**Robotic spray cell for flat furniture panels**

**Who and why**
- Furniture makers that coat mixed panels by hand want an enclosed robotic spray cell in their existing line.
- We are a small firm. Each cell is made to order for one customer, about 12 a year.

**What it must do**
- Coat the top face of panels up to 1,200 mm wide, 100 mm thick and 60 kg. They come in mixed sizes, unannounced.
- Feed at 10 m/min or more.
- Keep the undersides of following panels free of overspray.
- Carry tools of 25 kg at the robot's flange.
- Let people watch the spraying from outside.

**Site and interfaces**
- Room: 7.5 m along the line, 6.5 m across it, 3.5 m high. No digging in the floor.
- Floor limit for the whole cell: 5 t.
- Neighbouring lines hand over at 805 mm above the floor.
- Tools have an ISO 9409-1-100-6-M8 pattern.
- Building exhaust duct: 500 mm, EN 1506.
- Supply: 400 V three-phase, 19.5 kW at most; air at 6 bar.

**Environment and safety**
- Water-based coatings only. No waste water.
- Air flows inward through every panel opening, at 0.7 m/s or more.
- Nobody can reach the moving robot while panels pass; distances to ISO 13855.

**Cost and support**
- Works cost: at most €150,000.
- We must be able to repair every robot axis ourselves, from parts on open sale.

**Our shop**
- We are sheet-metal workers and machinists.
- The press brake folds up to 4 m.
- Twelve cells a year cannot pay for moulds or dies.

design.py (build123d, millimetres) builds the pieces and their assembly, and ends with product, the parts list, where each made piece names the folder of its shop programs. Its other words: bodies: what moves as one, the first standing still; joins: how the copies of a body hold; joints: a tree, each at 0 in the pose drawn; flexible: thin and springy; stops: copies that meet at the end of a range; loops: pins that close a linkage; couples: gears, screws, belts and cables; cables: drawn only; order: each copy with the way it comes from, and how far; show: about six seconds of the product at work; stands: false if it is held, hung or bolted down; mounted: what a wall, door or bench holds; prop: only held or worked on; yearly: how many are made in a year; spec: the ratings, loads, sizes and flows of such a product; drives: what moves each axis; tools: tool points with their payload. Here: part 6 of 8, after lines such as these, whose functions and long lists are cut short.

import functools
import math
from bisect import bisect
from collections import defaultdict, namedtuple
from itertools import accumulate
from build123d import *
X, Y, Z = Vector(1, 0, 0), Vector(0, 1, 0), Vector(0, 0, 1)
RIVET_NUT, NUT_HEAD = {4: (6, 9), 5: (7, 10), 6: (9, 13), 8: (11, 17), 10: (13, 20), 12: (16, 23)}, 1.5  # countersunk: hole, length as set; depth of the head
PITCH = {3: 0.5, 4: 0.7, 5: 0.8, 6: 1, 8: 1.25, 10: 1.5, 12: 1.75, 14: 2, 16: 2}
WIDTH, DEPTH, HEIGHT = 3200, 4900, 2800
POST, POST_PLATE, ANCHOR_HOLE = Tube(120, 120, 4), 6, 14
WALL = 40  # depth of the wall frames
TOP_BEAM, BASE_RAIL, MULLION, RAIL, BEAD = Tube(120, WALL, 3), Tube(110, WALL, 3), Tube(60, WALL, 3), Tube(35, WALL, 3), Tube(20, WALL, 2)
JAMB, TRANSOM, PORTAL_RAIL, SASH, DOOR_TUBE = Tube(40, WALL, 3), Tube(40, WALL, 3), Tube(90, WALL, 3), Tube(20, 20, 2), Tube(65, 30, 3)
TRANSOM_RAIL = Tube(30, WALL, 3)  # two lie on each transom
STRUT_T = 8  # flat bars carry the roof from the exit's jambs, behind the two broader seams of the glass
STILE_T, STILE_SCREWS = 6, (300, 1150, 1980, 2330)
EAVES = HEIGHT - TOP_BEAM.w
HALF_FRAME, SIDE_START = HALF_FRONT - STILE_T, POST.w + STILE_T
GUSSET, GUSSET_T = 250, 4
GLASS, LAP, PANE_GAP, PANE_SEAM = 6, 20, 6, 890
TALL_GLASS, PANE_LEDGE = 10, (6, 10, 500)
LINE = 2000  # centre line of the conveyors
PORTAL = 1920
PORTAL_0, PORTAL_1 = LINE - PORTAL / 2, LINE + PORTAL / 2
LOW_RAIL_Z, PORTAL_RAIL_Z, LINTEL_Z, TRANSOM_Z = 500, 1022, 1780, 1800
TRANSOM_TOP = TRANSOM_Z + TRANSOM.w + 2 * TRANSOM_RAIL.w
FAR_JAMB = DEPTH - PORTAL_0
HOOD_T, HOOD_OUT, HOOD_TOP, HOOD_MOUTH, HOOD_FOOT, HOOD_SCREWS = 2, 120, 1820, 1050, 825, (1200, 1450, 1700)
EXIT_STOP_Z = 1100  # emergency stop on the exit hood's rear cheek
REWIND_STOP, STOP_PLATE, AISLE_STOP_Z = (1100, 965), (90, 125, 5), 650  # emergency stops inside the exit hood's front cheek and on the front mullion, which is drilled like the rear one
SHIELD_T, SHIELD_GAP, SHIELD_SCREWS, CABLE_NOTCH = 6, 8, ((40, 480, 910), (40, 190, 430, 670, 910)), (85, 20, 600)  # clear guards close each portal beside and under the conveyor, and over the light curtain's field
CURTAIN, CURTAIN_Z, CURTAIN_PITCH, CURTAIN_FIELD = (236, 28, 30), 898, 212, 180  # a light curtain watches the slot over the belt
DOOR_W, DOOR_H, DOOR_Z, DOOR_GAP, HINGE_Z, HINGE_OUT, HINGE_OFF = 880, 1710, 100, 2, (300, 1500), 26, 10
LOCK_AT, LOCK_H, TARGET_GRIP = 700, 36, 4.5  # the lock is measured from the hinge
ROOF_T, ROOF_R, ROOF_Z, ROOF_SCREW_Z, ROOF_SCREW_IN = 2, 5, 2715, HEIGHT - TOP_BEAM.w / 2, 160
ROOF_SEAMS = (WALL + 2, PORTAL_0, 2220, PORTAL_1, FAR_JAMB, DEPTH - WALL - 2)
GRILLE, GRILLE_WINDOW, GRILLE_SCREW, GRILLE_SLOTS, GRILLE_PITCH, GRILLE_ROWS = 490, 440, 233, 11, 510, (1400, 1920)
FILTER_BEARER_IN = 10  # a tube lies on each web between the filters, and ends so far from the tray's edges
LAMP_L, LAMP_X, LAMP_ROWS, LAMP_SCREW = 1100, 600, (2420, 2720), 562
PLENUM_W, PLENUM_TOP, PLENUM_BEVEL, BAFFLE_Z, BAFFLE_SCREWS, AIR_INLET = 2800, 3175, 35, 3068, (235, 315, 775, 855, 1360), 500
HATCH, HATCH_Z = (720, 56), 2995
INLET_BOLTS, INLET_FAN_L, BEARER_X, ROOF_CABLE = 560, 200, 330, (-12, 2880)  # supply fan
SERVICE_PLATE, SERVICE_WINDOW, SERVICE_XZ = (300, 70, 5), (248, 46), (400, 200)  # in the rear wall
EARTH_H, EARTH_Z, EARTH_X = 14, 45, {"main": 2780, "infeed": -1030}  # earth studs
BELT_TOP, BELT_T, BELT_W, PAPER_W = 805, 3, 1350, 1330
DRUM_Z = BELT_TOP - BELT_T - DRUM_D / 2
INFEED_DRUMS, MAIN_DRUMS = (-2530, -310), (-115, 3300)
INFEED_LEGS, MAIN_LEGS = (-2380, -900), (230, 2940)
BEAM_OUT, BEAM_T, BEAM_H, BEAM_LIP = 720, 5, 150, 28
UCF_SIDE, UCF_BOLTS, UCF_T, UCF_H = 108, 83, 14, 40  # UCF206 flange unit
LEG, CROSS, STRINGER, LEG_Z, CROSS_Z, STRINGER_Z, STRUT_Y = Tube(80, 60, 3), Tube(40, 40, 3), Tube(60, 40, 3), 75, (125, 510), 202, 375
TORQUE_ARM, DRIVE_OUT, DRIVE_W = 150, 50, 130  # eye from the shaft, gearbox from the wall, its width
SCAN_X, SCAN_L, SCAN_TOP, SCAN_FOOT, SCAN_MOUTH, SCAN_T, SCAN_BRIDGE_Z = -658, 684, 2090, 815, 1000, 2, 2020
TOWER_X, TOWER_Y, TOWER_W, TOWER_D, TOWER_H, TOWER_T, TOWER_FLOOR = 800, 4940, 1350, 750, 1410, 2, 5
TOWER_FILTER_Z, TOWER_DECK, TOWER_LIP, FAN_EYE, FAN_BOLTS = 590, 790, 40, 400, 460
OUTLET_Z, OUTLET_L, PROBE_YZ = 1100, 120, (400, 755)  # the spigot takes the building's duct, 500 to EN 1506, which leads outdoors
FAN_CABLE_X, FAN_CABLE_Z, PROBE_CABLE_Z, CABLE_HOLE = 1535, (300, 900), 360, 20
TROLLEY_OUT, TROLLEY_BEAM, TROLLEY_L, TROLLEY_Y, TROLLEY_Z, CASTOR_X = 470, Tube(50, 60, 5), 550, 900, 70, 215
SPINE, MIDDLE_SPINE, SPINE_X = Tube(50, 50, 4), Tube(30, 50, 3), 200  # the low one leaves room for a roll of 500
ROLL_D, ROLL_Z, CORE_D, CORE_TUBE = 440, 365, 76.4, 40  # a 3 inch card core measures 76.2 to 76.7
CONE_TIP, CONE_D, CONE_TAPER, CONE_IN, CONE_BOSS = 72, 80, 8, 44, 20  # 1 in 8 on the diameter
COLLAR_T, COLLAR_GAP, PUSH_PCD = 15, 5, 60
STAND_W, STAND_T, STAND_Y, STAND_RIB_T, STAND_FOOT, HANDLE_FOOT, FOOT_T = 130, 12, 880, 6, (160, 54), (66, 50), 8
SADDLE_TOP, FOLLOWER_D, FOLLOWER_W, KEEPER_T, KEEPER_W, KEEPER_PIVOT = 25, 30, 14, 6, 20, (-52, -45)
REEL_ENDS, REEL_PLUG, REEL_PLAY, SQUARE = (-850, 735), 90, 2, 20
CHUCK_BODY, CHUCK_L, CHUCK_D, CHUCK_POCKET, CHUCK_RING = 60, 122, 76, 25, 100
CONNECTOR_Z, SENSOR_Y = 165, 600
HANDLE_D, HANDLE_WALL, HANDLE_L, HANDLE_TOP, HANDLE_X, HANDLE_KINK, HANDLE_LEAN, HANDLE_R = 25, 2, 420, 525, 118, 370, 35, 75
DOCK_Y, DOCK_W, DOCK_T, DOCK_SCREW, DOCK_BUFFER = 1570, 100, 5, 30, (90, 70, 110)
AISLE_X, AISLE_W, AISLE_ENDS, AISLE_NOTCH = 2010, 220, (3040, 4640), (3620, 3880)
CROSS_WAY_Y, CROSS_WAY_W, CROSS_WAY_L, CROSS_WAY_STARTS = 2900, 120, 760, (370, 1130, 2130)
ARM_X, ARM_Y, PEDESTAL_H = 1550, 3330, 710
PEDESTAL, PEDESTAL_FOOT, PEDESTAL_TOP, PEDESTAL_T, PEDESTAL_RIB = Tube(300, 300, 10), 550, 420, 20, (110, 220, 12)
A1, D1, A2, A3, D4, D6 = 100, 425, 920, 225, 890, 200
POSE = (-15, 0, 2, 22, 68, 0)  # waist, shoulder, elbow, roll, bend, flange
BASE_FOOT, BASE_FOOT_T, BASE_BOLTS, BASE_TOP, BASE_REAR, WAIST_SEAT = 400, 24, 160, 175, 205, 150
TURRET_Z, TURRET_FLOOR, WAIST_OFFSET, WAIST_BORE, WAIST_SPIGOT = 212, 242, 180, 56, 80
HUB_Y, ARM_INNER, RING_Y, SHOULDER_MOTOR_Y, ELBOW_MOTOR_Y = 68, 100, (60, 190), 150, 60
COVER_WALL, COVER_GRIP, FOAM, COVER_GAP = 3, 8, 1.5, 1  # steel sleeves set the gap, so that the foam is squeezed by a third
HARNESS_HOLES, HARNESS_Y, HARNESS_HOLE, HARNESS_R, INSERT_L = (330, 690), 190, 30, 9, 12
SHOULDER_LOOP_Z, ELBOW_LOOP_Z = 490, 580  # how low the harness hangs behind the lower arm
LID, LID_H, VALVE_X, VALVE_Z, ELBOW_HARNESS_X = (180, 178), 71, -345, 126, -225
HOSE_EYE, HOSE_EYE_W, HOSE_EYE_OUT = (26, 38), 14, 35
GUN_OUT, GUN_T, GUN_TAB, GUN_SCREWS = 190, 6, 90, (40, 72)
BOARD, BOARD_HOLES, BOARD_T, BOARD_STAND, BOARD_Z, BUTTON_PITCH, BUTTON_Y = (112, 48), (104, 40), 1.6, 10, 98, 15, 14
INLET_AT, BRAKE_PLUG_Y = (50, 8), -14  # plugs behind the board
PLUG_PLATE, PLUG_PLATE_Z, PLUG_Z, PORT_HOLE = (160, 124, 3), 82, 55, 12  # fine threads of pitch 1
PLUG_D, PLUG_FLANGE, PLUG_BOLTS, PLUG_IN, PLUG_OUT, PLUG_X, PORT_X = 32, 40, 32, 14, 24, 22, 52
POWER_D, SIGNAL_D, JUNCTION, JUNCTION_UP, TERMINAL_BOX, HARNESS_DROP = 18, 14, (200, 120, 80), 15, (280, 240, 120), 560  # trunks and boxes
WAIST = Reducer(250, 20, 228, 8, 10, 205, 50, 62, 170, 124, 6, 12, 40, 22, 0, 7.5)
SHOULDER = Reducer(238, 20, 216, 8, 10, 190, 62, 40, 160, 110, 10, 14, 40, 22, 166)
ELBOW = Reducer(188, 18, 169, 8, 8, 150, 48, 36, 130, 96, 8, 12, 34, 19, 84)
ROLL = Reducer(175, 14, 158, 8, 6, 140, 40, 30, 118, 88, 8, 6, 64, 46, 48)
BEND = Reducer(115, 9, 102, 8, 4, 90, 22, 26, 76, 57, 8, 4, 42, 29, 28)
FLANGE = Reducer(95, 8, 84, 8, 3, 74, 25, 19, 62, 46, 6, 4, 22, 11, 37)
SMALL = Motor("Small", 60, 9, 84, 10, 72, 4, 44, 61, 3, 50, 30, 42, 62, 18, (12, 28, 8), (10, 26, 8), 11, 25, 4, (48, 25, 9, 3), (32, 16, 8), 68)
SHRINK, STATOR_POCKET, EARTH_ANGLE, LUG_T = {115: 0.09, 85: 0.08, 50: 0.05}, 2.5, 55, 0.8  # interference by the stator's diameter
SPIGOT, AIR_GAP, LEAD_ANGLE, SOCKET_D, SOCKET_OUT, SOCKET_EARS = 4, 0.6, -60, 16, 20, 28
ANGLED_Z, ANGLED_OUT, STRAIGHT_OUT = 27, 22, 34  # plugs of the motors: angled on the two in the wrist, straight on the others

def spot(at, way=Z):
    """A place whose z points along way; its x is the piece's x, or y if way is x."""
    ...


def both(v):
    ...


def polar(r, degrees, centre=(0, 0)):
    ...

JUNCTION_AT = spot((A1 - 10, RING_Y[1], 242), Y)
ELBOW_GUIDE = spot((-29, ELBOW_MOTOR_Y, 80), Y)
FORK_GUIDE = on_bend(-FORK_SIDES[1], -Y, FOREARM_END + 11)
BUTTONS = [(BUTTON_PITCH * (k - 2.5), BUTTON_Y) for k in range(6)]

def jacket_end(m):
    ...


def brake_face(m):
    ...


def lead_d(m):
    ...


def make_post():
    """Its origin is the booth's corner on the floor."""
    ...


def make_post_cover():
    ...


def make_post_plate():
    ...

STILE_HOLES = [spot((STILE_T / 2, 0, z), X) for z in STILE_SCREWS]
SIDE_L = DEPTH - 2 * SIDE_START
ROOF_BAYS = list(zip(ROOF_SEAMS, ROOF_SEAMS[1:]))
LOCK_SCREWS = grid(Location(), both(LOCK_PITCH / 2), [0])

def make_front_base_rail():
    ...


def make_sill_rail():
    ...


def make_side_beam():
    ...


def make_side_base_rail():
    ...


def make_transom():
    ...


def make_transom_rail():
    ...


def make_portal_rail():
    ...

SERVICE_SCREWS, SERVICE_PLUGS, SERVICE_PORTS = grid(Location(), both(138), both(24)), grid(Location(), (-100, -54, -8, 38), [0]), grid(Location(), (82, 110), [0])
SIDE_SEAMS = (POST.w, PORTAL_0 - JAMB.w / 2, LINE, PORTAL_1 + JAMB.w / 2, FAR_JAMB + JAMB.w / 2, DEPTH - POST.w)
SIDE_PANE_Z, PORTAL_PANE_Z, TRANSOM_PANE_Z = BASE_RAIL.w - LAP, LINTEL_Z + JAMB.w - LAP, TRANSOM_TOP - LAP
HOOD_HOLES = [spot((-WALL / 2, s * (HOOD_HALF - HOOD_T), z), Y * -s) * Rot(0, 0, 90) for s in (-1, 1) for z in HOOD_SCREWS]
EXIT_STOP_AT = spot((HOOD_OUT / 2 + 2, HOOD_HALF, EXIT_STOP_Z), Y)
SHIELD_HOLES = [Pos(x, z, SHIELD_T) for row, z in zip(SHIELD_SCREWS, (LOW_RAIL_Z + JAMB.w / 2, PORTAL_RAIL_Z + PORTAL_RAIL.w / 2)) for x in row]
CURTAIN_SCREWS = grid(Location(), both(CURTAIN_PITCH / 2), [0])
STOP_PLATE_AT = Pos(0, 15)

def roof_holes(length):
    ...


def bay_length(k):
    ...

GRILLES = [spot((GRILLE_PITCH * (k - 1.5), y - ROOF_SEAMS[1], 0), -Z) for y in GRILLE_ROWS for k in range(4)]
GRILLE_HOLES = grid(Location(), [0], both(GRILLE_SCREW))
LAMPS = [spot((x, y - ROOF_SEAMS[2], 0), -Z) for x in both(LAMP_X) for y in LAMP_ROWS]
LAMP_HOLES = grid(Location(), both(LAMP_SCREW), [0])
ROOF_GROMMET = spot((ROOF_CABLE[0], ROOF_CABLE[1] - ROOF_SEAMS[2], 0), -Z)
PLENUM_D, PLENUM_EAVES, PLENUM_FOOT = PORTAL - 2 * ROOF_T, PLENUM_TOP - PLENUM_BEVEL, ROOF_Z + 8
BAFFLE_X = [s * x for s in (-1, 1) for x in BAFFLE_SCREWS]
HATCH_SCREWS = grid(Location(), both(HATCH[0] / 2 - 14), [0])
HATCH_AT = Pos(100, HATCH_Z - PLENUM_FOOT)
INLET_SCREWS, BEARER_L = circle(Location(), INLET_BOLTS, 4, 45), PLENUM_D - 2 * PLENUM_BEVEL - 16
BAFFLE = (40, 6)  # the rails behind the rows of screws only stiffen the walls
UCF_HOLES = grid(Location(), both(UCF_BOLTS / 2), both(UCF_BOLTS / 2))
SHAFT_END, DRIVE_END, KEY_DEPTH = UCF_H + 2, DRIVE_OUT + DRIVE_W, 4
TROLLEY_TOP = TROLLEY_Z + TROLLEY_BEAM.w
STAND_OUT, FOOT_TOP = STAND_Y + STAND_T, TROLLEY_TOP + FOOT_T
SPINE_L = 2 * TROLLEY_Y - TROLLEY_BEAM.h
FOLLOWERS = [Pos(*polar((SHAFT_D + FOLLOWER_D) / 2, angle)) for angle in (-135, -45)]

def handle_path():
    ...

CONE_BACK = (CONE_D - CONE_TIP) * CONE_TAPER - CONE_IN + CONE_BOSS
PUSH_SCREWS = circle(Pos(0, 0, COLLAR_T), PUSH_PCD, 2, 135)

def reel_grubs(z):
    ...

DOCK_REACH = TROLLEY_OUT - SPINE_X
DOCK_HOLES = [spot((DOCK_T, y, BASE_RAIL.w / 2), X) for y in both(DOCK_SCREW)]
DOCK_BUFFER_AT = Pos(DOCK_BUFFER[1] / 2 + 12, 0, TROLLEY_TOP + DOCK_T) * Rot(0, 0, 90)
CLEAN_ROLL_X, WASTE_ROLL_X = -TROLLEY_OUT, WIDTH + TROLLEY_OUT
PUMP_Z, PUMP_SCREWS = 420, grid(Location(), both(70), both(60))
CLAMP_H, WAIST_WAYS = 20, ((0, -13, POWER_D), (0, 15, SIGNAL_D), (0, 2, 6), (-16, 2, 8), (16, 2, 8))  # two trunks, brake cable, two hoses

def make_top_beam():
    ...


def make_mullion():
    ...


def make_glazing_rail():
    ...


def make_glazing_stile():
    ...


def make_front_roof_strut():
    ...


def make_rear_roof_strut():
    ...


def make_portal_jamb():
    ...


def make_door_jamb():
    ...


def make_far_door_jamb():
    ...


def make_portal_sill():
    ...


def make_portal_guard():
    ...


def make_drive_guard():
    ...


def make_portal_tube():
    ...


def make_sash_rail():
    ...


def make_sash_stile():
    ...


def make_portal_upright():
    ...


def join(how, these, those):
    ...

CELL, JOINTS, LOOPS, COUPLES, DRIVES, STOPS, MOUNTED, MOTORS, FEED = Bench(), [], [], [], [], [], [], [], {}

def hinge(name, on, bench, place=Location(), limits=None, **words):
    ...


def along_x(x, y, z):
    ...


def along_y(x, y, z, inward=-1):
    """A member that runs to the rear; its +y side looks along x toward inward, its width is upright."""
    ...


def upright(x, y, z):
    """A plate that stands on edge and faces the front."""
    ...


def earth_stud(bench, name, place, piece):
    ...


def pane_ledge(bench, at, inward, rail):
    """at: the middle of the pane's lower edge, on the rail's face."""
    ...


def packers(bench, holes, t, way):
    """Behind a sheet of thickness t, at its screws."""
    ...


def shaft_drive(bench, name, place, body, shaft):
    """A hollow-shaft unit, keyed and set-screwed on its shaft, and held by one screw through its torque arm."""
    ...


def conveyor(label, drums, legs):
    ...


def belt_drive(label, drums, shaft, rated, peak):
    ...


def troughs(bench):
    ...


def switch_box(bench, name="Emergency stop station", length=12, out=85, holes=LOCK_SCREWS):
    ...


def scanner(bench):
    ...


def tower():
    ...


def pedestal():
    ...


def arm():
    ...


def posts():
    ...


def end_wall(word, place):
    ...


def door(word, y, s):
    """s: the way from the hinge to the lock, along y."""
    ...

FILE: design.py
def side_wall(word, inward):
    x = WIDTH / 2 - inward * (WIDTH - WALL) / 2
    frame, out = CELL.aside(word + " wall frame"), X * -inward
    rail = frame.put("Side base rail", along_y(x, SIDE_START, BASE_RAIL.w / 2, inward))
    name = "Door jamb" if inward < 0 else "Portal upright"
    front = frame.put(name, Pos(x, PORTAL_0 - JAMB.w / 2, BASE_RAIL.w), Z, weld=rail)
    cross = [frame.put(n, Location(Plane(origin=(x, LINE + inward * PORTAL / 2, z + size.w / 2), x_dir=-Z, z_dir=Y * -inward)), Y, weld=front)[0]
             for n, size, z in (("Portal sill", JAMB, LOW_RAIL_Z), ("Portal rail", PORTAL_RAIL, PORTAL_RAIL_Z), ("Portal tube", JAMB, LINTEL_Z))]
    rear = frame.put("Portal jamb" if inward < 0 else name, Pos(x, PORTAL_1 + JAMB.w / 2, BASE_RAIL.w) * Rot(0, 0, 180), Y, weld=rail + cross)
    frame.put("Skirt panel", spot((x - ROOF_T / 2 - inward * (WALL / 2 - 8), LINE, (BASE_RAIL.w + LOW_RAIL_Z) / 2), X), out, weld=front + rear)
    ats = [Pos(x, y) * Rot(0, 0, turn) for y, turn in ((POST.w + STILE_T / 2, 90), (DEPTH - POST.w - STILE_T / 2, -90))]
    stiles = frame.put("End stile", ats, Z, weld=rail)
    transoms, bearers = [], front + rear
    if inward < 0:
        bearers = [frame.put(piece, Pos(x - (WALL - STRUT_T) / 2, y, z), Z, weld=[jamb])[0] for piece, y, z, jamb in (
            ("Front roof strut", PORTAL_0 - JAMB.w / 2, TRANSOM_TOP, front[0]), ("Rear roof strut", PORTAL_1 + JAMB.w / 2, LINTEL_Z + JAMB.w, rear[0]))]
        stop = Location(Plane(origin=(WIDTH, *REWIND_STOP), x_dir=Y, z_dir=X))
        frame.put("Stop plate", stop * STOP_PLATE_AT, out, 30, weld=cross[1:2])
        far = frame.put("Far door jamb", Pos(x, FAR_JAMB + JAMB.w / 2, BASE_RAIL.w), Z, weld=rail)
        for y, way, jamb, stile in ((PORTAL_0 - JAMB.w, -Y, front, stiles[:1]), (FAR_JAMB + JAMB.w, Y, far, stiles[1:])):
            for piece, z in (("Transom", TRANSOM_Z + TRANSOM.w / 2), *(("Transom rail", TRANSOM_TOP - k * TRANSOM_RAIL.w) for k in (1.5, 0.5))):
                top = frame.put(piece, Location(Plane(origin=(x, y, z), x_dir=-Z, z_dir=way)), out, weld=jamb + stile)
            transoms += top
            frame.put("Door hinge pin", [Pos(WIDTH + HINGE_OUT, y - way.Y * JAMB.w / 2, z) * Rot(0, 0, 90) for z in HINGE_Z], out, 30, weld=jamb)
    beam = frame.put("Side beam", along_y(x, SIDE_START, HEIGHT - TOP_BEAM.w / 2, inward), Z, weld=stiles + bearers)
    for s, stile in zip((-1, 1), stiles):
        frame.put("Gusset", Location(Plane(origin=(x - s * GUSSET_T / 2, DEPTH / 2 + s * SIDE_L / 2, EAVES), x_dir=Y * -s, z_dir=X * s)), out, weld=[stile] + beam)
    face, lights = x + inward * WALL / 2, []
    for k, y in enumerate(SIDE_SEAMS[:-1]):
        name, z, under = ("Portal pane", PORTAL_PANE_Z, cross[2:]) if k in (1, 2) else ("Transom pane", TRANSOM_PANE_Z, transoms[k > 0:][:1]) if inward < 0 and k != 3 else ("Side pane", SIDE_PANE_Z, rail)
        pane_ledge(frame, (face, (y + SIDE_SEAMS[k + 1]) / 2, z), X * inward, under)
        lights.append((name, y, z, under))
    earth_stud(frame, word + " wall", spot((face, ARM_Y + 470, EARTH_Z), X * inward), rail)
    frame.rivet_nuts()
    CELL.fit(frame, out, 400)
    CELL.buttons(8, 25, [at * p for at in ats for p in STILE_HOLES], locked=True)
    hood = CELL.at(Pos(x - inward * WALL / 2, LINE) * Rot(0, 0, 90 + 90 * inward))
    hood.put("Exit hood" if inward < 0 else "Entry hood", way=X, travel=60)
    packers(hood, HOOD_HOLES, HOOD_T, -X)
    hood.buttons(6, 20, HOOD_HOLES, locked=True)
    if inward < 0:
        hood.rivet_nuts()
        FEED["exit stop"] = hood.at(EXIT_STOP_AT)
        switch_box(FEED["exit stop"], length=16)
        FEED["rewind stop"] = CELL.at(stop * Pos(0, 0, STOP_PLATE[2]))
        switch_box(FEED["rewind stop"])
    for piece, y, way in (("sender", PORTAL_0, Y), ("receiver", PORTAL_1, -Y)):
        switch_box(CELL.at(Location(Plane(origin=(x, y, CURTAIN_Z), x_dir=Z, z_dir=way))), "Light curtain " + piece, 16, 35, CURTAIN_SCREWS)
    eye = CELL.at(Location(Plane(origin=(x, LINE, PORTAL_RAIL_Z), x_dir=Y, z_dir=-Z)))
    eye.put("Photocell", way=Z, travel=30)
    eye.screws(5, 16, LOCK_SCREWS, 6, then=[Z * 15, Y * 200 * inward])
    panes = []
    for k, (name, y, z, under) in enumerate(lights):
        panes += CELL.put(name, Pos(face + (inward > 0) * (TALL_GLASS if name == "Side pane" else GLASS), y + PANE_GAP / 2, z) * Rot(0, 0, 90), X * inward, 50, glue=beam + under)
        if k:
            name, z = ("Long pane seal", SIDE_PANE_Z) if k == 4 and inward > 0 else ("Short pane seal", PORTAL_PANE_Z)
            CELL.put(name, Pos(face + (inward > 0) * GLASS, y - PANE_GAP / 2, z) * Rot(0, 0, 90), X * inward, 50, glue=panes[-2:])


def guards():
    """Each guard is lowered beside the conveyor, slid round it, and pushed onto the portal; its screws follow it."""
    aside = [X * -(BEAM_OUT + 20), Y * HEIGHT]
    for x, inward in ((WALL, X), (WIDTH - WALL, -X)):
        for y, way in ((PORTAL_0, Y), (PORTAL_1, -Y)):
            flipped = way.cross(Z).dot(inward) < 0
            there = CELL.at(Location(Plane(origin=Vector(x, y) + inward * (SHIELD_T * flipped), x_dir=way, z_dir=way.cross(Z))))
            off = -Z if flipped else Z
            there.put("Drive guard" if inward.X < 0 and y > LINE else "Portal guard", way=off, travel=50, then=aside)
            there.buttons(6, 20, [p * spot((0, 0, -SHIELD_T), -Z) if flipped else p for p in SHIELD_HOLES], locked=True, then=[off * 30, *aside])

def roof():
    def hang(k, name=None, turned=False):
        at = Pos(WIDTH / 2, ROOF_BAYS[k][turned], ROOF_Z) * Rot(0, 0, 180 * turned)
        if name:
            CELL.put(name, at, Z)
        return [at * p for p in roof_holes(bay_length(k))]

    def screw_up(holes):
        packers(CELL, holes, ROOF_T, Z)
        CELL.buttons(6, 20, holes, locked=True)

    screw_up(hang(0, "End roof tray") + hang(3, "Middle roof tray") + hang(4, "End roof tray", True))
    plenum = CELL.at(Pos(WIDTH / 2, 0)).aside("plenum")  # stitch welded and sealed
    filters = plenum.put("Filter tray", Pos(0, ROOF_SEAMS[1], ROOF_Z))
    plenum.put("Filter bearer", [along_y(k * GRILLE_PITCH, ROOF_SEAMS[1] + FILTER_BEARER_IN, ROOF_Z + ROOF_T + CROSS.w / 2) for k in (-1, 0, 1)], Z, weld=filters)
    lamps = plenum.put("Lamp tray", Pos(0, ROOF_SEAMS[2], ROOF_Z), Y, weld=filters)
    walls = []
    for turn, tray in ((0, filters), (180, lamps)):
        side = plenum.at(Pos(0, LINE) * Rot(0, 0, turn))
        walls += side.put("Plenum wall", upright(0, ROOF_T - PLENUM_D / 2, PLENUM_FOOT), Z, weld=tray)
        side.put("Baffle rail", Location(Plane(origin=(10 - PLENUM_W / 2, ROOF_T - PLENUM_D / 2, BAFFLE_Z - BAFFLE[0] / 2 - 2), x_dir=Y, z_dir=X)), Y, 60)
        side.buttons(6, 8, [upright(x, -PLENUM_D / 2, BAFFLE_Z) for x in BAFFLE_X], locked=True)
    ends = [plenum.put(f"{word} plenum end", spot((x, LINE, PLENUM_FOOT), X), Z, 450, weld=walls + filters + lamps)[0] for word, x in (("Left", -PLENUM_W / 2), ("Right", PLENUM_W / 2 - ROOF_T))]
    lid = plenum.at(Pos(0, LINE)).aside("plenum lid")
    top = lid.put("Plenum top", Pos(0, 0, PLENUM_EAVES))
    bearers = lid.put("Plenum bearer", [along_y(x, -BEARER_L / 2, PLENUM_TOP - ROOF_T - CROSS.w / 2) for x in both(BEARER_X)], -Z, weld=top)
    earth_stud(lid, "plenum", spot((BEARER_X, 0, PLENUM_TOP - ROOF_T - CROSS.w), -Z), bearers[1:])
    plenum.fit(lid, Z)
    join("weld", top, walls + ends)
    plenum.rivet_nuts()
    plenum.put("Roof grommet", Pos(0, ROOF_SEAMS[2], ROOF_Z) * ROOF_GROMMET, -Z, 10)
    fan = plenum.at(Pos(0, LINE, PLENUM_TOP))
    fan.put("Supply fan", way=Z, travel=INLET_FAN_L + 10)
    fan.buttons(6, 20, INLET_SCREWS, 3, locked=True)
    for s in (-1, 1):
        hatch = plenum.at(spot((s * PLENUM_W / 2, LINE + HATCH_AT.position.X, HATCH_Z), X * s))
        hatch.put("Plenum hatch", way=Z, travel=20)
        hatch.buttons(4, 12, HATCH_SCREWS, ROOF_T)
    for k, at in enumerate(GRILLES):
        there = plenum.at(Pos(0, ROOF_SEAMS[1], ROOF_Z) * at)
        cassette = there.aside(f"ceiling filter {k + 1}")
        cassette.put("Ceiling filter", Rot(180, 0, 0), -Z, 30, rests=cassette.put("Grille"))
        plenum.fit(cassette, Z, 50)
        there.buttons(4, 12, GRILLE_HOLES, ROOF_T)
    ceiling = plenum.at(Pos(0, ROOF_SEAMS[2], ROOF_Z))
    ceiling.put("Luminaire", LAMPS, -Z, 50)
    ceiling.buttons(4, 12, [at * p for at in LAMPS for p in LAMP_HOLES], 2)
    CELL.fit(plenum, Z, 200)
    screw_up(hang(1) + hang(2))


def trolley(name, x, toward):
    """toward: the way to the booth along x."""
    bench = CELL.at(Pos(x, LINE))
    cart, beams = bench.aside(name + " trolley"), []
    beams += cart.put("Trolley beam", along_x(-TROLLEY_L / 2, -TROLLEY_Y, TROLLEY_TOP - TROLLEY_BEAM.w / 2))  # MAG welded
    spines = [cart.put(n, along_y(dx, -SPINE_L / 2, TROLLEY_Z + size.w / 2), Y, weld=beams)[0] for n, size, dx in (("Dock spine", SPINE, toward * SPINE_X), ("Middle spine", MIDDLE_SPINE, 0))]
    beams += cart.put("Trolley beam", along_x(-TROLLEY_L / 2, TROLLEY_Y, TROLLEY_TOP - TROLLEY_BEAM.w / 2), Y, weld=spines)
    feet = [cart.put("Stand foot", Pos(0, y, TROLLEY_TOP), Z, weld=[beam]) for y, beam in zip(both(TROLLEY_Y), beams)]
    saddle = cart.put("Saddle stand", upright(0, -STAND_Y, ROLL_Z), Z, weld=feet[0])
    cart.put("Stand", upright(0, STAND_OUT, ROLL_Z), Z, weld=feet[1])
    cart.put("Stand rib", Location(Plane(origin=(STAND_RIB_T / 2, -STAND_OUT, FOOT_TOP), x_dir=-Y, z_dir=-X)), -Y, weld=saddle + feet[0])
    uprights = []
    for dx in both(HANDLE_X):
        uprights += cart.put("Handle upright", Pos(dx, -TROLLEY_Y, FOOT_TOP), Z, weld=cart.put("Handle foot", Pos(dx, -TROLLEY_Y, TROLLEY_TOP), Z, weld=beams[:1]))
    lean = (handle_path()[2] - handle_path()[1]).normalized()
    grip = Vector(0, -TROLLEY_Y, FOOT_TOP) + handle_path()[2] + lean * (HANDLE_D / 2)
    bar = cart.put("Handle bar", spot(grip, X), lean, weld=uprights)
    cart.rivet_nuts()
    for way in (-X, X):
        cart.put("Handle plug", spot(grip + way * (HANDLE_L / 2), way), way, 20, press=bar)
        for y, beam in zip(both(TROLLEY_Y), beams):
            cart.put("Beam plug", spot(Vector(0, y, TROLLEY_TOP - TROLLEY_BEAM.w / 2) + way * (TROLLEY_L / 2), way), way, 20, press=[beam])
    MOUNTED.extend(cart.put("Levelling castor", [Pos(dx, y) * Rot(0, 0, 180 * (y > 0)) for dx in both(CASTOR_X) for y in both(TROLLEY_Y)], -Z, 30))
    for piece, place in (("Roll sensor", spot((-MIDDLE_SPINE.h / 2, SENSOR_Y, TROLLEY_Z + MIDDLE_SPINE.w / 2), -X)), ("Trolley connector", upright(0, STAND_Y, CONNECTOR_Z))):
        switch_box(cart.at(place), piece, 16)
    reel, face, rollers = cart.at(spot((0, 0, ROLL_Z), Y) * Rot(0, 0, 90), name), cart.at(upright(0, -STAND_OUT, ROLL_Z)), {}
    for k, at in enumerate(FOLLOWERS):
        body = f"{name} saddle roller {k + 1}"
        _, rollers[body] = face.unit({"Cam follower stud": None, "Cam follower ring": body}, at, Z, 20)
        hinge(body, "frame", face, at)
    chuck = reel.at(Pos(0, 0, STAND_Y), "frame")
    _, spindle, ring = chuck.unit({"Safety chuck housing": None, "Safety chuck spindle": name, "Safety chuck ring": name}, Location(), -Z, STAND_T + DRIVE_END + 5)
    chuck.screws(10, 30, [Rot(180, 0, 0) * p for p in UCF_HOLES], UCF_T, then=[Z * -CHUCK_L])
    unit = shaft_drive(chuck, "Rewinder gearmotor" if name == "rewinder" else "Drag brake", Pos(0, 0, STAND_T), name, spindle)
    axle = reel.aside(name + " reel")
    core = axle.put("Reel tube")
    journal = axle.put("Saddle journal", spot((0, 0, REEL_ENDS[0]), -Z), -Z, weld=core)
    axle.put("Chuck journal", Pos(0, 0, REEL_ENDS[1]), Z, weld=core)
    spool = axle.aside(name + " spool")
    roll = spool.put("Paper roll")
    for s in (-1, 1):
        spool.put("Core cone", spot((0, 0, s * PAPER_W / 2), Z * s), Z * s, 50, press=roll)
    axle.fit(spool, Z, 1500)
    collar = axle.at(spot((0, 0, -PAPER_W / 2 - CONE_BACK - COLLAR_GAP), -Z))
    collar.put("Draw collar", way=Z, travel=250)
    rear, front = (axle.at(spot((0, 0, s * (PAPER_W / 2 + CONE_BACK - CONE_BOSS / 2)), Z * s)) for s in (1, -1))
    for there in (rear, collar.at(Pos(0, 0, COLLAR_T / 2)), front):
        if there is front:
            collar.put("Set screw M8x20 with nylon patch", PUSH_SCREWS, Z, 40)
        for place in reel_grubs(0):
            there.put("Set screw M8x20 with nylon patch", place, Plane(place).z_dir, 30)
    cart.fit(axle, -X, 500, aside={ring[0]: reel.way(Z * (CHUCK_POCKET + 2))})
    face.put("Saddle keeper", way=Z, travel=30)
    face.put("Keeper bolt", Pos(*KEEPER_PIVOT, KEEPER_T), Z, 25)
    COUPLES.extend({"follows": body, "drive": name, "between": wheel + journal, "friction": True} for body, wheel in rollers.items())
    FEED[name + " trolley"] = bench
    dock = CELL.at(Pos(x + toward * TROLLEY_OUT, DOCK_Y) * Rot(0, 0, 90 + 90 * toward))
    bracket = dock.aside(name + " dock")
    bracket.put("Dock bracket")
    switch_box(bracket.at(DOCK_BUFFER_AT), "Dock buffer", out=DOCK_BUFFER[2])
    dock.fit(bracket, X, 300)
    dock.buttons(6, 20, DOCK_HOLES, locked=True)
    CELL.fit(cart, -Y if name == "unwinder" else X, 2400 if name == "unwinder" else 500)
    dock.put("Star knob", Pos(DOCK_REACH, 0, TROLLEY_TOP + DOCK_T), Z, 30)
    hinge(name, "frame", reel)
    return unit


pedestal()
MOUNTED.extend(CELL.put("Aisle cover", Pos(AISLE_X, 0), Z) + CELL.put("Cross cover", [Pos(x, CROSS_WAY_Y) * Rot(0, 0, -90) for x in CROSS_WAY_STARTS], Z))
MAIN, MAIN_SHAFT = conveyor("Main", MAIN_DRUMS, MAIN_LEGS)
troughs(MAIN)
BASE, TURRET, LOWER, ELBOW_LINK, FORE, TILT, TOOL = arm()
posts()
side_wall("left", 1)
side_wall("right", -1)
belt_drive("Main", MAIN_DRUMS, MAIN_SHAFT, 150, 240)
guards()
door("front", PORTAL_0 - JAMB.w / 2, -1)
door("rear", FAR_JAMB + JAMB.w / 2, 1)
end_wall("front", Pos(WIDTH / 2, 0))
end_wall("rear", Pos(WIDTH / 2, DEPTH) * Rot(0, 0, 180))
roof()
tower()
trolley("unwinder", CLEAN_ROLL_X, 1)
REWINDER = trolley("rewinder", WASTE_ROLL_X, -1)
INFEED, INFEED_SHAFT = conveyor("Infeed", INFEED_DRUMS, INFEED_LEGS)
belt_drive("Infeed", INFEED_DRUMS, INFEED_SHAFT, 60, 110)
scanner(INFEED)
MAIN.put("Paper web", in_place="threaded")
DRIVES.append({"joint": "rewinder", "by": REWINDER, "rated": 60, "peak": 100, "speed": 300})



def cable(d, finish, bend, *runs):
    """runs: a bench, then corners in its frame. Each corner is rounded, from at most bend (or its own fourth number) before it to as far behind it."""
    corners = [(run[0].body, Vector(*run[0].point(*at[:3])), (*at, bend)[3]) for run in runs for at in run[1:]]
    through = []
    for k, (body, p, most) in enumerate(corners):
        legs = [(sign, (corners[k + sign][1] - p) * sign) for sign in (-1, 1) if 0 <= k + sign < len(corners)]
        cut = min(most, *((0.9 if k + sign in (0, len(corners) - 1) else 0.48) * leg.length for sign, leg in legs)) * (len(legs) - 1)
        through += [[body, [round(v, 1) for v in p + leg.normalized() * (sign * cut)], [round(v, 3) for v in leg.normalized()]] for sign, leg in legs]
    return {"d": d, "finish": finish, "through": through}


def plug(axis, lead=50):
    return FEED[axis], (0, 0, SOCKET_OUT + lead), (0, 0, STRAIGHT_OUT)


def motor_leads(m, bench):
    """From the socket in the cap: three phases to the stator's winding, two wires to the brake coil, a supply pair and a data pair to the encoder, and one wire to the earth lug."""
    low, brake, r, phase = jacket_end(m) - m.cap, brake_face(m) - m.brake[1], m.brake[0] / 2 - 5, lead_d(m) / 2
    wires = [(phase, colour, 4, polar(0.6 * phase, 120 * k, polar(r, LEAD_ANGLE)), jacket_end(m) + SPIGOT + 2) for k, colour in enumerate(("brown", "black", "grey"))]
    wires += [(1.5, colour, -4, polar(r, angle), brake + 1) for colour, angle in (("red", 175), ("blue", 185))]
    wires += [(2, colour, 0, polar(m.encoder[0] / 2 - 4, angle), brake - m.encoder[1] + 1) for colour, angle in (("white", -80), ("yellow", -100))]
    for d, colour, across, (x, y), z in (*wires, (3, "green", -2, polar(r + 1, EARTH_ANGLE), brake - LUG_T)):
        start = (x / 7, y / 7, low + 4) if m is SMALL else (across, m.af / 2 - 4, low + 22)
        yield cable(d, colour + " plastic", 15, (bench, start, (x, y, low + 13), (x, y, z)))


def angled_plug(axis, *corners):
    return FEED[axis], *corners, (-ANGLED_OUT, 0, ANGLED_Z)


def through_waist(way, start, z=PLUG_Z):
    """From behind the plug plate down into the pedestal, and up the waist's axis through the clamp."""
    (x, y, _), (down, side) = WAIST_WAYS[way], (-100, start[1] * 0.85) if way > 2 else (-115, start[1])
    return ((BASE, (*start, z), (down, side, z), (down, side, -HARNESS_DROP), (x, y, -HARNESS_DROP)),
            (TURRET, (x, y, WAIST_SEAT + CLAMP_H / 2, CLAMP_H / 2), (x, y, TURRET_FLOOR + 28 + y / 2, 40), (x - 22, 110, TURRET_FLOOR + 28 + y / 2)))


JUNCTION_X = JUNCTION_AT.position.X - JUNCTION[0] / 2


def into_junction(y, z):
    return TURRET, (JUNCTION_X - 110, RING_Y[1] + y, z), (JUNCTION_X, RING_Y[1] + y, z)


def from_junction(u, v):
    return TURRET, (JUNCTION_X, RING_Y[1] + 25 + v, 290 + u), (u - 85, RING_Y[1] + 25 + v, 290 + u)


def through_lower_arm(u, v):
    """The bundle is tied, clamped in the inserts, and hangs in a loop at each joint: 1200 long at the shoulder and 850 at the elbow, whose ranges take up 980 and 710."""
    low, high = HARNESS_HOLES
    return ((TURRET, (u - 85, 130 + v, 420), (u - 110, 40 + v, 610), (u - 200, v - 150, 620), (u - 190, v - 230, SHOULDER_LOOP_Z), (u - 110, v - 330, SHOULDER_LOOP_Z)),
            (LOWER, (u - 200, v - HARNESS_Y, low - u, 60), (u - 10, v - HARNESS_Y, low - u, 45), (u - 10, v - HARNESS_Y, high + u, 45), (-u - 160, v - HARNESS_Y, high + u),
             (-u - 160, v - HARNESS_Y - 30, ELBOW_LOOP_Z - u), (u - 280, v - HARNESS_Y - 80, ELBOW_LOOP_Z - u), (u - 250, v - HARNESS_Y - 60, A2 - 30 - v)),
            (ELBOW_LINK, (ELBOW_HARNESS_X + u, v, -20 - v)))


def into_elbow(k):
    u, v = polar(HARNESS_R, 60 * k)
    return from_junction(u, v), *through_lower_arm(u, v), (ELBOW_LINK, (ELBOW_HARNESS_X + u, v, A3 + u, 45))


def supply_hose(k, side):
    return (*through_waist(3 + (side < 0), (12 - BASE_REAR, -side * PORT_X)), *through_lower_arm(*polar(HARNESS_R, 60 * k)),
            (ELBOW_LINK, (ELBOW_HARNESS_X - 10, 14 * side - 8, VALVE_Z - 32), (VALVE_X + 55, 14 * side - 8, VALVE_Z - 32)))


def gun_hose(k):
    """Through the guides on elbow and fork, in which it slides; between them it loops over the forearm."""
    s, eye = 11 * k, 11 * k - 5.5
    (x, y, z), (u, v, _) = (tuple((at * Pos(0, 0, HOSE_EYE_OUT)).position) for at in (ELBOW_GUIDE, FORK_GUIDE))
    return ((ELBOW_LINK, (VALVE_X + 20 + 2 * s, 28, VALVE_Z - 32), (VALVE_X + 30 + 2 * s, y + eye, z), (x, y + eye, z, 20), (x + 100, y + eye, z), (70 + s, 135, 200), (95 + s, 115, 345), (160 + s, -50, 365)),
            (FORE, (240, v - 35, eye + 45), (380, v, eye), (u, v, eye, 20), (720, v, eye)), (TILT, (-10, -170, 60 + s)), (TOOL, (45 - GUN_OUT + s, -90, -30), (24 - GUN_OUT + s, -90, 50), (24 - GUN_OUT + s, -23, 50)))


REAR_Y, BOX_Y = LINE + BEAM_OUT + 45, ARM_Y + PEDESTAL.h / 2 + TERMINAL_BOX[2] / 2
BOX_FOOT, BOX_TOP = (PEDESTAL_T + PUMP_Z + z for z in both(TERMINAL_BOX[1] / 2))
LAID, WALL_FOOT = 10, DEPTH - WALL - 70  # height of the cables on the floor, and their line along the rear wall


def from_box(gland, y, lane):
    """Down from one of the terminal box's 27 glands, and through the notch into the aisle's cover."""
    x, row = ARM_X + 28 * (gland % 9 - 4), BOX_Y + 32 * (gland // 9) - 24
    return (x, row, BOX_FOOT), (x, row, BOX_FOOT - 70), (x, y, LAID), (lane, y, LAID)


def to_side(k, x, *corners):
    """Lanes -8 to -1 run under the covers to the left wall, 1 to 8 to the right one."""
    lane, y = AISLE_X + 11 * k, CROSS_WAY_Y + 12 * (abs(k) - 4.5)
    return CELL, *from_box(k + 8, AISLE_NOTCH[0] + 70 + 6 * k, lane), (lane, y, LAID), (x, y, LAID), *corners


def to_rear(k, *corners):
    """Lanes 0 to 8 run under the aisle's cover to the rear wall."""
    lane = AISLE_X + 20 * k - 100
    return CELL, *from_box(18 + k, AISLE_NOTCH[1] - 30 - 12 * k, lane), (lane, WALL_FOOT, LAID), *corners


def motor_box(body, hand):
    return FEED[body], (180, 262 * hand, DRIVE_OUT + 65), (80, 262 * hand, DRIVE_OUT + 65)


def to_door(k, y, s):
    x = WIDTH - WALL - 16
    return to_side(k, x - 30, (x - 30, y, LAID), (x, y, 200), (x, y, TRANSOM_Z - 13), (x, y + s * (LOCK_AT + 90), TRANSOM_Z - 13), (x + 36, y + s * (LOCK_AT + 90), TRANSOM_Z - 13), (x + 36, y + s * (LOCK_AT + 38), TRANSOM_Z - 13))


def notch(x, slot):
    """In the cable notch of the rear guard at x; the slots count from the jamb."""
    return x, PORTAL_1 - 9 - 12 * slot, CABLE_NOTCH[2]


def to_curtain(k, x, inward):
    return to_side(k, x + 100 * inward, notch(x + 100 * inward, 0), notch(x, 0), (x, PORTAL_1 - 15, CURTAIN_Z - CURTAIN[0] / 2))


def from_curtain(x, inward):
    """From the receiver along the portal's rail,"""
    top, z, y = CURTAIN_Z + CURTAIN[0] / 2 - 3, PORTAL_RAIL_Z - 4, PORTAL_1 - CURTAIN[2]
    yield cable(5, GREY, 30, (CELL, (x, y, top), (x, y - 80, z), (x, LINE + 36, z)))
    yield cable(5, GREY, 30, (CELL, (x + 8 * inward, y, top), (x + 16 * inward, y - 80, z), (x + 16 * inward, PORTAL_0 + 110, z), (x + 8 * inward, PORTAL_0 + CURTAIN[2], top)))


def to_infeed(k, *corners):
    return to_side(k, 120, notch(120, -k), notch(-200 if k > -4 else -100, -k), *corners)


def trolley_plug(name, side):
    """Into the end of its connector that looks along x toward side."""
    return FEED[name + " trolley"], *((side * x, STAND_Y - 20, CONNECTOR_Z) for x in (130, 38))


def from_service(place, behind):
    x = place.position.X
    return FEED["service"], (x, 0, -behind), (x, 0, -90), (x, -SERVICE_XZ[1] - 10, -110)


def pump_feed(k):
    lane, y, x = AISLE_X + 85 + 12 * k, AISLE_NOTCH[0] + 14 + 12 * k, ARM_X + PEDESTAL.w / 2 + 75
    return (from_service(SERVICE_PORTS[k], 15), (CELL, (lane, WALL_FOOT, LAID), (lane, y, 2.6 * LAID), (x, y, 2.6 * LAID), (x, ARM_Y + 50 * k + 25, 160)),
            (FEED["Paint pump"], (50 * k - 25, -190, 75), (50 * k - 25, -70, 75)))


def trunk(k):
    return from_service(SERVICE_PLUGS[k], PLUG_IN), (CELL, *to_rear(4 + k)[:0:-1])


def stud(name):
    return FEED[name + " earth"], (0, 0, EARTH_H + 45), (0, 0, EARTH_H - 5)


LAMP_Z, FAN_FOOT = ROOF_Z - 20, PLENUM_TOP - INLET_FAN_L
BLACK, GREY, IVORY, EARTH = "black rubber", "#6d7884 plastic", "#ecece8 plastic", "green plastic"
CABLES = [
    *(cable(d, BLACK, 60, (CELL, (ARM_X + y, BOX_Y + 30, BOX_TOP), (ARM_X + y, BOX_Y + 30, BOX_TOP + 50), (ARM_X + y, BOX_Y + 150, BOX_TOP + 90)), (BASE, (-BASE_REAR - 155, y, PLUG_Z), (-BASE_REAR - PLUG_PLATE[2] - PLUG_OUT, y, PLUG_Z)))
      for d, y in zip((POWER_D, SIGNAL_D), both(PLUG_X))),
    *(cable(d, BLACK, 60, *through_waist(k, (PLUG_IN - PLUG_PLATE[2] - BASE_REAR, y)), into_junction(25 + 30 * k, 225)) for k, (d, y) in enumerate(zip((POWER_D, SIGNAL_D), both(PLUG_X)))),
    cable(4, GREY, 15, (BASE, (PLUG_IN - PLUG_PLATE[2] - BASE_REAR, PLUG_X, PLUG_Z + 11), (-150, PLUG_X, PLUG_Z + 11), (-150, -INLET_AT[0], BOARD_Z + INLET_AT[1]), (BOARD_STAND + BOARD_T - BASE_REAR, -INLET_AT[0], BOARD_Z + INLET_AT[1]))),
    cable(6, GREY, 40, *through_waist(2, (-140, 0), BOARD_Z + BRAKE_PLUG_Y), into_junction(40, 250)),
    *(cable(2.5, "blue plastic", 10, (BASE, *((x, y, BOARD_Z + BRAKE_PLUG_Y) for x, y in ((BOARD_STAND + BOARD_T - BASE_REAR, at), (-175, at), (-150, at / 20), (-138, at / 20))))) for at, _ in BUTTONS),
    *(lead for m, bench in MOTORS for lead in motor_leads(m, bench)),
    cable(10, BLACK, 60, (TURRET, (JUNCTION_X, RING_Y[1] + 62, 275), (-150, RING_Y[1] + 62, 275), (-300, 150, 330)), plug("waist", 70)),
    cable(10, BLACK, 40, (TURRET, (A1, RING_Y[1] + JUNCTION[2], 250), (A1, RING_Y[1] + 218, 250)), plug("shoulder", 85)),
    cable(7, IVORY, 120, *into_elbow(0)[:-2], (ELBOW_LINK, (-200, 20, -30)), plug("elbow", 70)),
    cable(7, IVORY, 120, *into_elbow(1)[:-1], (ELBOW_LINK, (*polar(HARNESS_R, 60, (ELBOW_HARNESS_X, 0)), A3 - 50, 30), (-300, 40, A3 - 20)), plug("roll", 26)),
    cable(7, IVORY, 120, *into_elbow(2), (ELBOW_LINK, (-100, 0, A3 + 6)), (FORE, (200, 0, 6), (480, -44, 6)), angled_plug("bend", (-85, 0, 14))),
    cable(7, IVORY, 120, *into_elbow(3), (ELBOW_LINK, (-100, 0, A3 - 6)), (FORE, (200, 0, -6), (540, -30, -20), (600, -52, -24), (640, -104, -20), (D4, -104, 0)), (TILT, (0, -50, 0)), angled_plug("flange", (-ANGLED_OUT - 14, 0, ANGLED_Z))),
    *(cable(8, IVORY, 120, *supply_hose(k, side)) for k, side in ((4, -1), (5, 1))),
    cable(8, BLACK, 100, (FEED["Paint pump"], (50, 0, 75), (150, 0, 75), (330, 200, 0)), (BASE, (-BASE_REAR - 150, PORT_X, PLUG_Z), (-BASE_REAR - 25, PORT_X, PLUG_Z))),
    cable(8, BLACK, 80, (FEED["Paint pump"], (-25, 70, 75), (-25, 160, 75), (460, 230, 75)), (BASE, (-BASE_REAR - 250, -PORT_X, PLUG_Z), (-BASE_REAR - 25, -PORT_X, PLUG_Z))),
    *(cable(8, BLACK, 80, *pump_feed(k)) for k in (0, 1)),
    *(cable(SIGNAL_D if k % 2 else POWER_D, BLACK, 80, *trunk(k)) for k in range(4)),
    cable(5, GREY, 120, from_junction(0, 0), *through_lower_arm(0, 0), (ELBOW_LINK, (ELBOW_HARNESS_X - 10, -8, VALVE_Z - 32), (VALVE_X + 55, -8, VALVE_Z - 32))),
    *(cable(10, BLACK, 200, *gun_hose(k)) for k in (0, 1)),
    cable(10, BLACK, 80, to_side(1, WIDTH - 160, notch(WIDTH - 160, 5), notch(WIDTH + 31, 5), (WIDTH + 31, REAR_Y + 155, 470)), (FEED["main head drum"], (69, -262, DRIVE_OUT + 105))),
    cable(12, BLACK, 80, to_side(2, WIDTH - 190, notch(WIDTH - 190, 2.5), notch(WIDTH + 70, 2.5), (WIDTH + 70, PORTAL_1 - 35, 230)), trolley_plug("rewinder", -1)),
    cable(10, BLACK, 60, (FEED["rewinder trolley"], (38, STAND_Y - 20, CONNECTOR_Z), (110, STAND_Y - 20, CONNECTOR_Z), (110, STAND_OUT + DRIVE_OUT + 65, CONNECTOR_Z)), motor_box("rewinder", 1)),
    cable(6, GREY, 60, to_infeed(-4, (-100, LINE + STAND_Y - 20, CONNECTOR_Z + 40)), trolley_plug("unwinder", 1)),
    cable(5, GREY, 40, (FEED["unwinder trolley"], (-38, STAND_Y - 20, CONNECTOR_Z), (-130, STAND_Y - 20, CONNECTOR_Z), (-130, STAND_OUT + 100, ROLL_Z), (-75, STAND_OUT + 100, ROLL_Z))),
    *(cable(4, GREY, 30, (FEED[name + " trolley"], (0, STAND_Y - 40, CONNECTOR_Z), (0, STAND_Y - 80, CONNECTOR_Z), (-35, STAND_Y - 130, TROLLEY_Z + 15), (-35, SENSOR_Y + 38, TROLLEY_Z + 15))) for name in ("unwinder", "rewinder")),
    cable(6, GREY, 40, to_curtain(3, WIDTH - WALL / 2, -1)), *from_curtain(WIDTH - WALL / 2, -1),
    cable(5, GREY, 40, to_side(4, WIDTH - 110, notch(WIDTH - 110, 1), notch(WIDTH + 62, 1)), (FEED["exit stop"], (0, 340, 28), (0, 36, 28))),
    cable(5, GREY, 40, to_door(5, PORTAL_0 - JAMB.w / 2, -1)),
    cable(5, GREY, 40, to_door(6, FAR_JAMB + JAMB.w / 2, 1)),
    cable(10, BLACK, 80, to_infeed(-1, (-560, REAR_Y + 165, 600)), motor_box("infeed head drum", -1)),
    cable(5, GREY, 40, to_infeed(-2, (-200, PORTAL_1 - 30, 680), (-1100, PORTAL_1 - 30, 680), (-1300, REAR_Y - 20, DRUM_Z)), (FEED["infeed stop", 1], (38, 0, 25))),
    cable(6, GREY, 40, to_infeed(-3, (-200, PORTAL_1 - 30, 760), (-200, REAR_Y - 92, 960), (SCAN_X, REAR_Y - 92, 960), (SCAN_X, REAR_Y - 92, SCAN_BRIDGE_Z - 60), (SCAN_X, LINE + 210, SCAN_BRIDGE_Z - 60))),
    cable(6, GREY, 40, to_curtain(-5, WALL / 2, 1)), *from_curtain(WALL / 2, 1),
    cable(5, GREY, 40, to_side(0, 95, (95, 190, LAID), (220, 60, LAID), (WIDTH / 2, 60, LAID)), (FEED["aisle stop"], (-38, 0, 20))),
    cable(5, GREY, 30, (FEED["infeed stop", 1], (0, 36, 20), (0, 130, 20)), (FEED["infeed stop", -1], (-20, -150, 20), (-20, -36, 20))),
    cable(5, GREY, 30, (FEED["exit stop"], (0, 0, 0), (0, 0, -40)), (CELL, (WIDTH + 6, PORTAL_1 - 60, EXIT_STOP_Z), (WIDTH + 6, REWIND_STOP[0] + 60, EXIT_STOP_Z)), (FEED["rewind stop"], (0, 110, 20), (0, 36, 20))),
    cable(12, BLACK, 80, to_rear(0, (FAN_CABLE_X, WALL_FOOT, LAID), (FAN_CABLE_X, WALL_FOOT, FAN_CABLE_Z[0]), (FAN_CABLE_X, TOWER_Y + 200, FAN_CABLE_Z[0]),
                                 (FAN_CABLE_X, TOWER_Y + 200, FAN_CABLE_Z[1], 50), (TOWER_X + TOWER_W / 2 - 150, TOWER_Y + 200, FAN_CABLE_Z[1]), (TOWER_X + 300, TOWER_Y + TOWER_D / 2, 1200), (TOWER_X + 98, TOWER_Y + TOWER_D / 2, 1200))),
    cable(5, GREY, 40, to_rear(1, (FAN_CABLE_X + 20, WALL_FOOT, LAID), (FAN_CABLE_X, WALL_FOOT - 20, PROBE_CABLE_Z), (FAN_CABLE_X, TOWER_Y + 100, PROBE_CABLE_Z), (FAN_CABLE_X - 38, TOWER_Y + PROBE_YZ[0], PROBE_CABLE_Z)), (FEED["airflow"], (0, -25, 22))),
    cable(6, GREY, 60, to_rear(2, (WIDTH / 2, WALL_FOOT, LAID), (WIDTH / 2, DEPTH - WALL - 5, 200), (WIDTH / 2, DEPTH - WALL - 5, LAMP_Z), (WIDTH / 2, LAMP_ROWS[0] + 60, LAMP_Z), (WIDTH / 2 + LAMP_X - LAMP_L / 2, LAMP_ROWS[0] + 60, LAMP_Z))),
    *(cable(6, GREY, 20, (CELL, (WIDTH / 2 - LAMP_X + LAMP_L / 2, y - 60, LAMP_Z), (WIDTH / 2 + LAMP_X - LAMP_L / 2, y - 60, LAMP_Z))) for y in LAMP_ROWS),
    cable(6, GREY, 20, (CELL, (WIDTH / 2 + LAMP_X, LAMP_ROWS[0] + 100, LAMP_Z), (WIDTH / 2 + LAMP_X, LAMP_ROWS[1] - 100, LAMP_Z))),
    cable(10, BLACK, 60, to_rear(3, (WIDTH / 2 + 14, WALL_FOOT, LAID), (WIDTH / 2, DEPTH - WALL - 16, 220), (WIDTH / 2, DEPTH - WALL - 16, LAMP_Z - 50), (WIDTH / 2 + ROOF_CABLE[0], ROOF_CABLE[1], LAMP_Z - 50),
                                 (WIDTH / 2 + ROOF_CABLE[0], ROOF_CABLE[1], FAN_FOOT - 100), (WIDTH / 2, LINE, FAN_FOOT - 100), (WIDTH / 2, LINE, FAN_FOOT))),
    cable(5, GREY, 40, (CELL, (ARM_X - 100, BOX_Y, BOX_TOP), (ARM_X - 100, BOX_Y, PEDESTAL_H - 110), (ARM_X - 180, BOX_Y, PEDESTAL_H - 110), (ARM_X - 180, ARM_Y + 38, PEDESTAL_H - 110))),
    cable(6, GREY, 20, (FEED["enable"], (0, 36, 28), (0, FEED["enable"].point(0, 0, 0)[2] - BOX_TOP, 28))),
    *(cable(5, EARTH, 40, way, stud(name)) for name, way in (
        ("pedestal", (CELL, (ARM_X + 128, BOX_Y - 20, BOX_FOOT))), ("main", to_side(7, WIDTH - 250, (WIDTH - 250, REAR_Y + 30, 300))), ("right wall", to_side(8, WIDTH - 110)), ("rear wall", to_rear(8)),
        ("infeed", to_side(-6, 160, notch(160, 5), notch(-60, 5), (-140, PORTAL_1 - 15, 570), (EARTH_X["infeed"], PORTAL_1 - 15, 570))), ("front wall", to_side(-7, 80, (80, 200, LAID), (200, 110, LAID))), ("left wall", to_side(-8, 110)))),
    cable(5, EARTH, 40, (CELL, (TOWER_X + 103, TOWER_Y + TOWER_D / 2, 1100), (TOWER_X + FAN_BOLTS, TOWER_Y + TOWER_D / 2, 1100)), stud("tower")),
    cable(5, EARTH, 40, (CELL, (WIDTH / 2 + 40, LINE, FAN_FOOT), (WIDTH / 2 + 40, LINE, FAN_FOOT - 80), (WIDTH / 2 + BEARER_X, LINE, FAN_FOOT - 80)), stud("plenum"))]


# ---------------------------------------------------------------- The work, 850 clear of the portals: the gun points down and crosses the paper twice, then turns to an edge

def spray(waist, shoulder, elbow, roll=0, lean=0, flange=0, seconds=1.0):
    angles = (waist, shoulder, elbow, roll, 90 - shoulder + elbow - lean, flange)
    return {"move": {name: angle - drawn for name, angle, drawn in zip(("waist", "shoulder", "elbow", "roll", "bend", "flange"), angles, POSE)}, "seconds": seconds}

SHOW = [{"move": {"infeed head drum": 360, "main head drum": 360, "rewinder": -115, "unwinder": -115, "guide roller": 1050}, "seconds": 1.2, "steady": True},
        spray(-22, 30, -24), spray(28, 30, -24), spray(21, 52, 12, flange=90, seconds=0.7), spray(-17, 52, 12, flange=90), spray(-10, 32, -18, 35, 15, -90, 0.9),
        {"move": {name: 0 for name in ("waist", "shoulder", "elbow", "roll", "bend", "flange")}, "seconds": 1}]


# ---------------------------------------------------------------- Materials, finishes and bought parts

STEEL, S355, SHEET, GALVANISED, STAINLESS, ALLOY, CAST = "mild steel S235", "structural steel S355", "steel DC01", "galvanised steel DX51D", "stainless steel 304", "aluminium 6061-T6", "aluminium A356"
ORANGE, SLATE, DARK, HOOD_GREY, JET = "#dc861c paint", "#6d7884 paint", "#4a505a paint", "#75767e paint", "#1c1d20 paint"
WHITE, SILVER, ICE, PALE, ZINC, KRAFT = "#f4f4f2 paint", "#c2c6cc paint", "#daecfc paint", "#c4d4e6 paint", "zinc steel", "#d89c60 plastic"
MAIN_GEARMOTOR, INFEED_GEARMOTOR, REWINDER_GEARMOTOR = (f"bevel gear motor 400 V {kw} kW, {ratio}:1, hollow shaft 30, with encoder and torque arm" for kw, ratio in ((1.5, 55), (0.75, 55), (0.37, 28)))
REDUCERS = {
    WAIST: "hollow cycloidal reducer, size 100, 120:1, 1000 N m, with offset input and main bearings",
    SHOULDER: "cycloidal reducer, size 160, 141:1, 1600 N m, with main bearings",
    ELBOW: "cycloidal reducer, size 80, 121:1, 784 N m, with main bearings",
    ROLL: "strain wave reducer, hollow unit 40, 50 to 1, 137 N m, bore 46, with crossed roller bearing",
    BEND: "strain wave reducer, hollow unit 25, 80 to 1, 63 N m, bore 29, with crossed roller bearing",
    FLANGE: "strain wave reducer, unit 20, 50 to 1, 33 N m, with crossed roller bearing"}
CHUCK = "sliding safety chuck for square 20, flange bolts 83 apart, keyed shaft 30, 3 kN, 120 N m"
FOLLOWER = "sealed cam follower, roller 30 x 14, stud M12 x 1.5"
DOOR_STAY = "overhead door stay with slide track and rubber buffer, for doors 750 to 900 wide"
PAPER_BRAKE = "magnetic particle brake 24 V 1 A, 1 to 25 N m, hollow shaft 30, with torque arm"


def made(folder, material, finish):
    return {"folder": folder, "material": material, "finish": finish}


def bought(name, grams, finish, material, threads=()):
    return {"bought": name, "grams": grams, "finish": finish, "material": material, **({"threads": threads} if threads else {})}


def glass(w, h, t=GLASS):
    return bought(f"toughened glass {w:g} x {h:g} x {t}", round(w * h * t / 400), "clear", "glass")


def foam(outer, inner):
    return bought(f"closed-cell EPDM foam gasket {FOAM} thick, self-adhesive, {outer.outer_wire().length:.0f} round", round((outer.area - inner.area) * FOAM / 6000, 1), "black rubber", "foam")


def rivet_nut(d, sheet):
    hole, length = RIVET_NUT[d]
    return bought(f"countersunk blind rivet nut M{d}, sheet {sheet}, steel", round((hole ** 2 - d ** 2) * length / 170, 1), ZINC, STEEL, [thread(d, (0, 0, 1.1 * d - length), (0, 0, -length))])


def encoder(m):
    return f"multi-turn absolute encoder, 23 bit, 5 V, {m.encoder[0]} across"


def thread(d, start, end, pitch=None, male=False):
    return {"male": male, "d": d, "pitch": pitch or PITCH[d], "from": [round(v, 3) for v in start], "to": [round(v, 3) for v in end]}


def tapped(places, d, depth):
    return [thread(d, p.position, (p * Pos(0, 0, -depth)).position) for p in places]


if __name__ == "__main__":
    post = make_post()
    post_plate = make_post_plate()
    post_cover = make_post_cover()
    front_base_rail = make_front_base_rail()
    side_base_rail = make_side_base_rail()
    top_beam = make_top_beam()
    side_beam = make_side_beam()
    mullion = make_mullion()
    sill_rail = make_sill_rail()
    glazing_rail = make_glazing_rail()
    glazing_stile = make_glazing_stile()
    portal_jamb = make_portal_jamb()
    door_jamb = make_door_jamb()
    far_door_jamb = make_far_door_jamb()
    front_roof_strut = make_front_roof_strut()
    rear_roof_strut = make_rear_roof_strut()
    portal_tube = make_portal_tube()
    portal_sill = make_portal_sill()
    transom = make_transom()
    transom_rail = make_transom_rail()
    sash_rail = make_sash_rail()
    sash_stile = make_sash_stile()
    portal_upright = make_portal_upright()
    portal_rail = make_portal_rail()
    portal_guard = make_portal_guard()
    drive_guard = make_drive_guard()
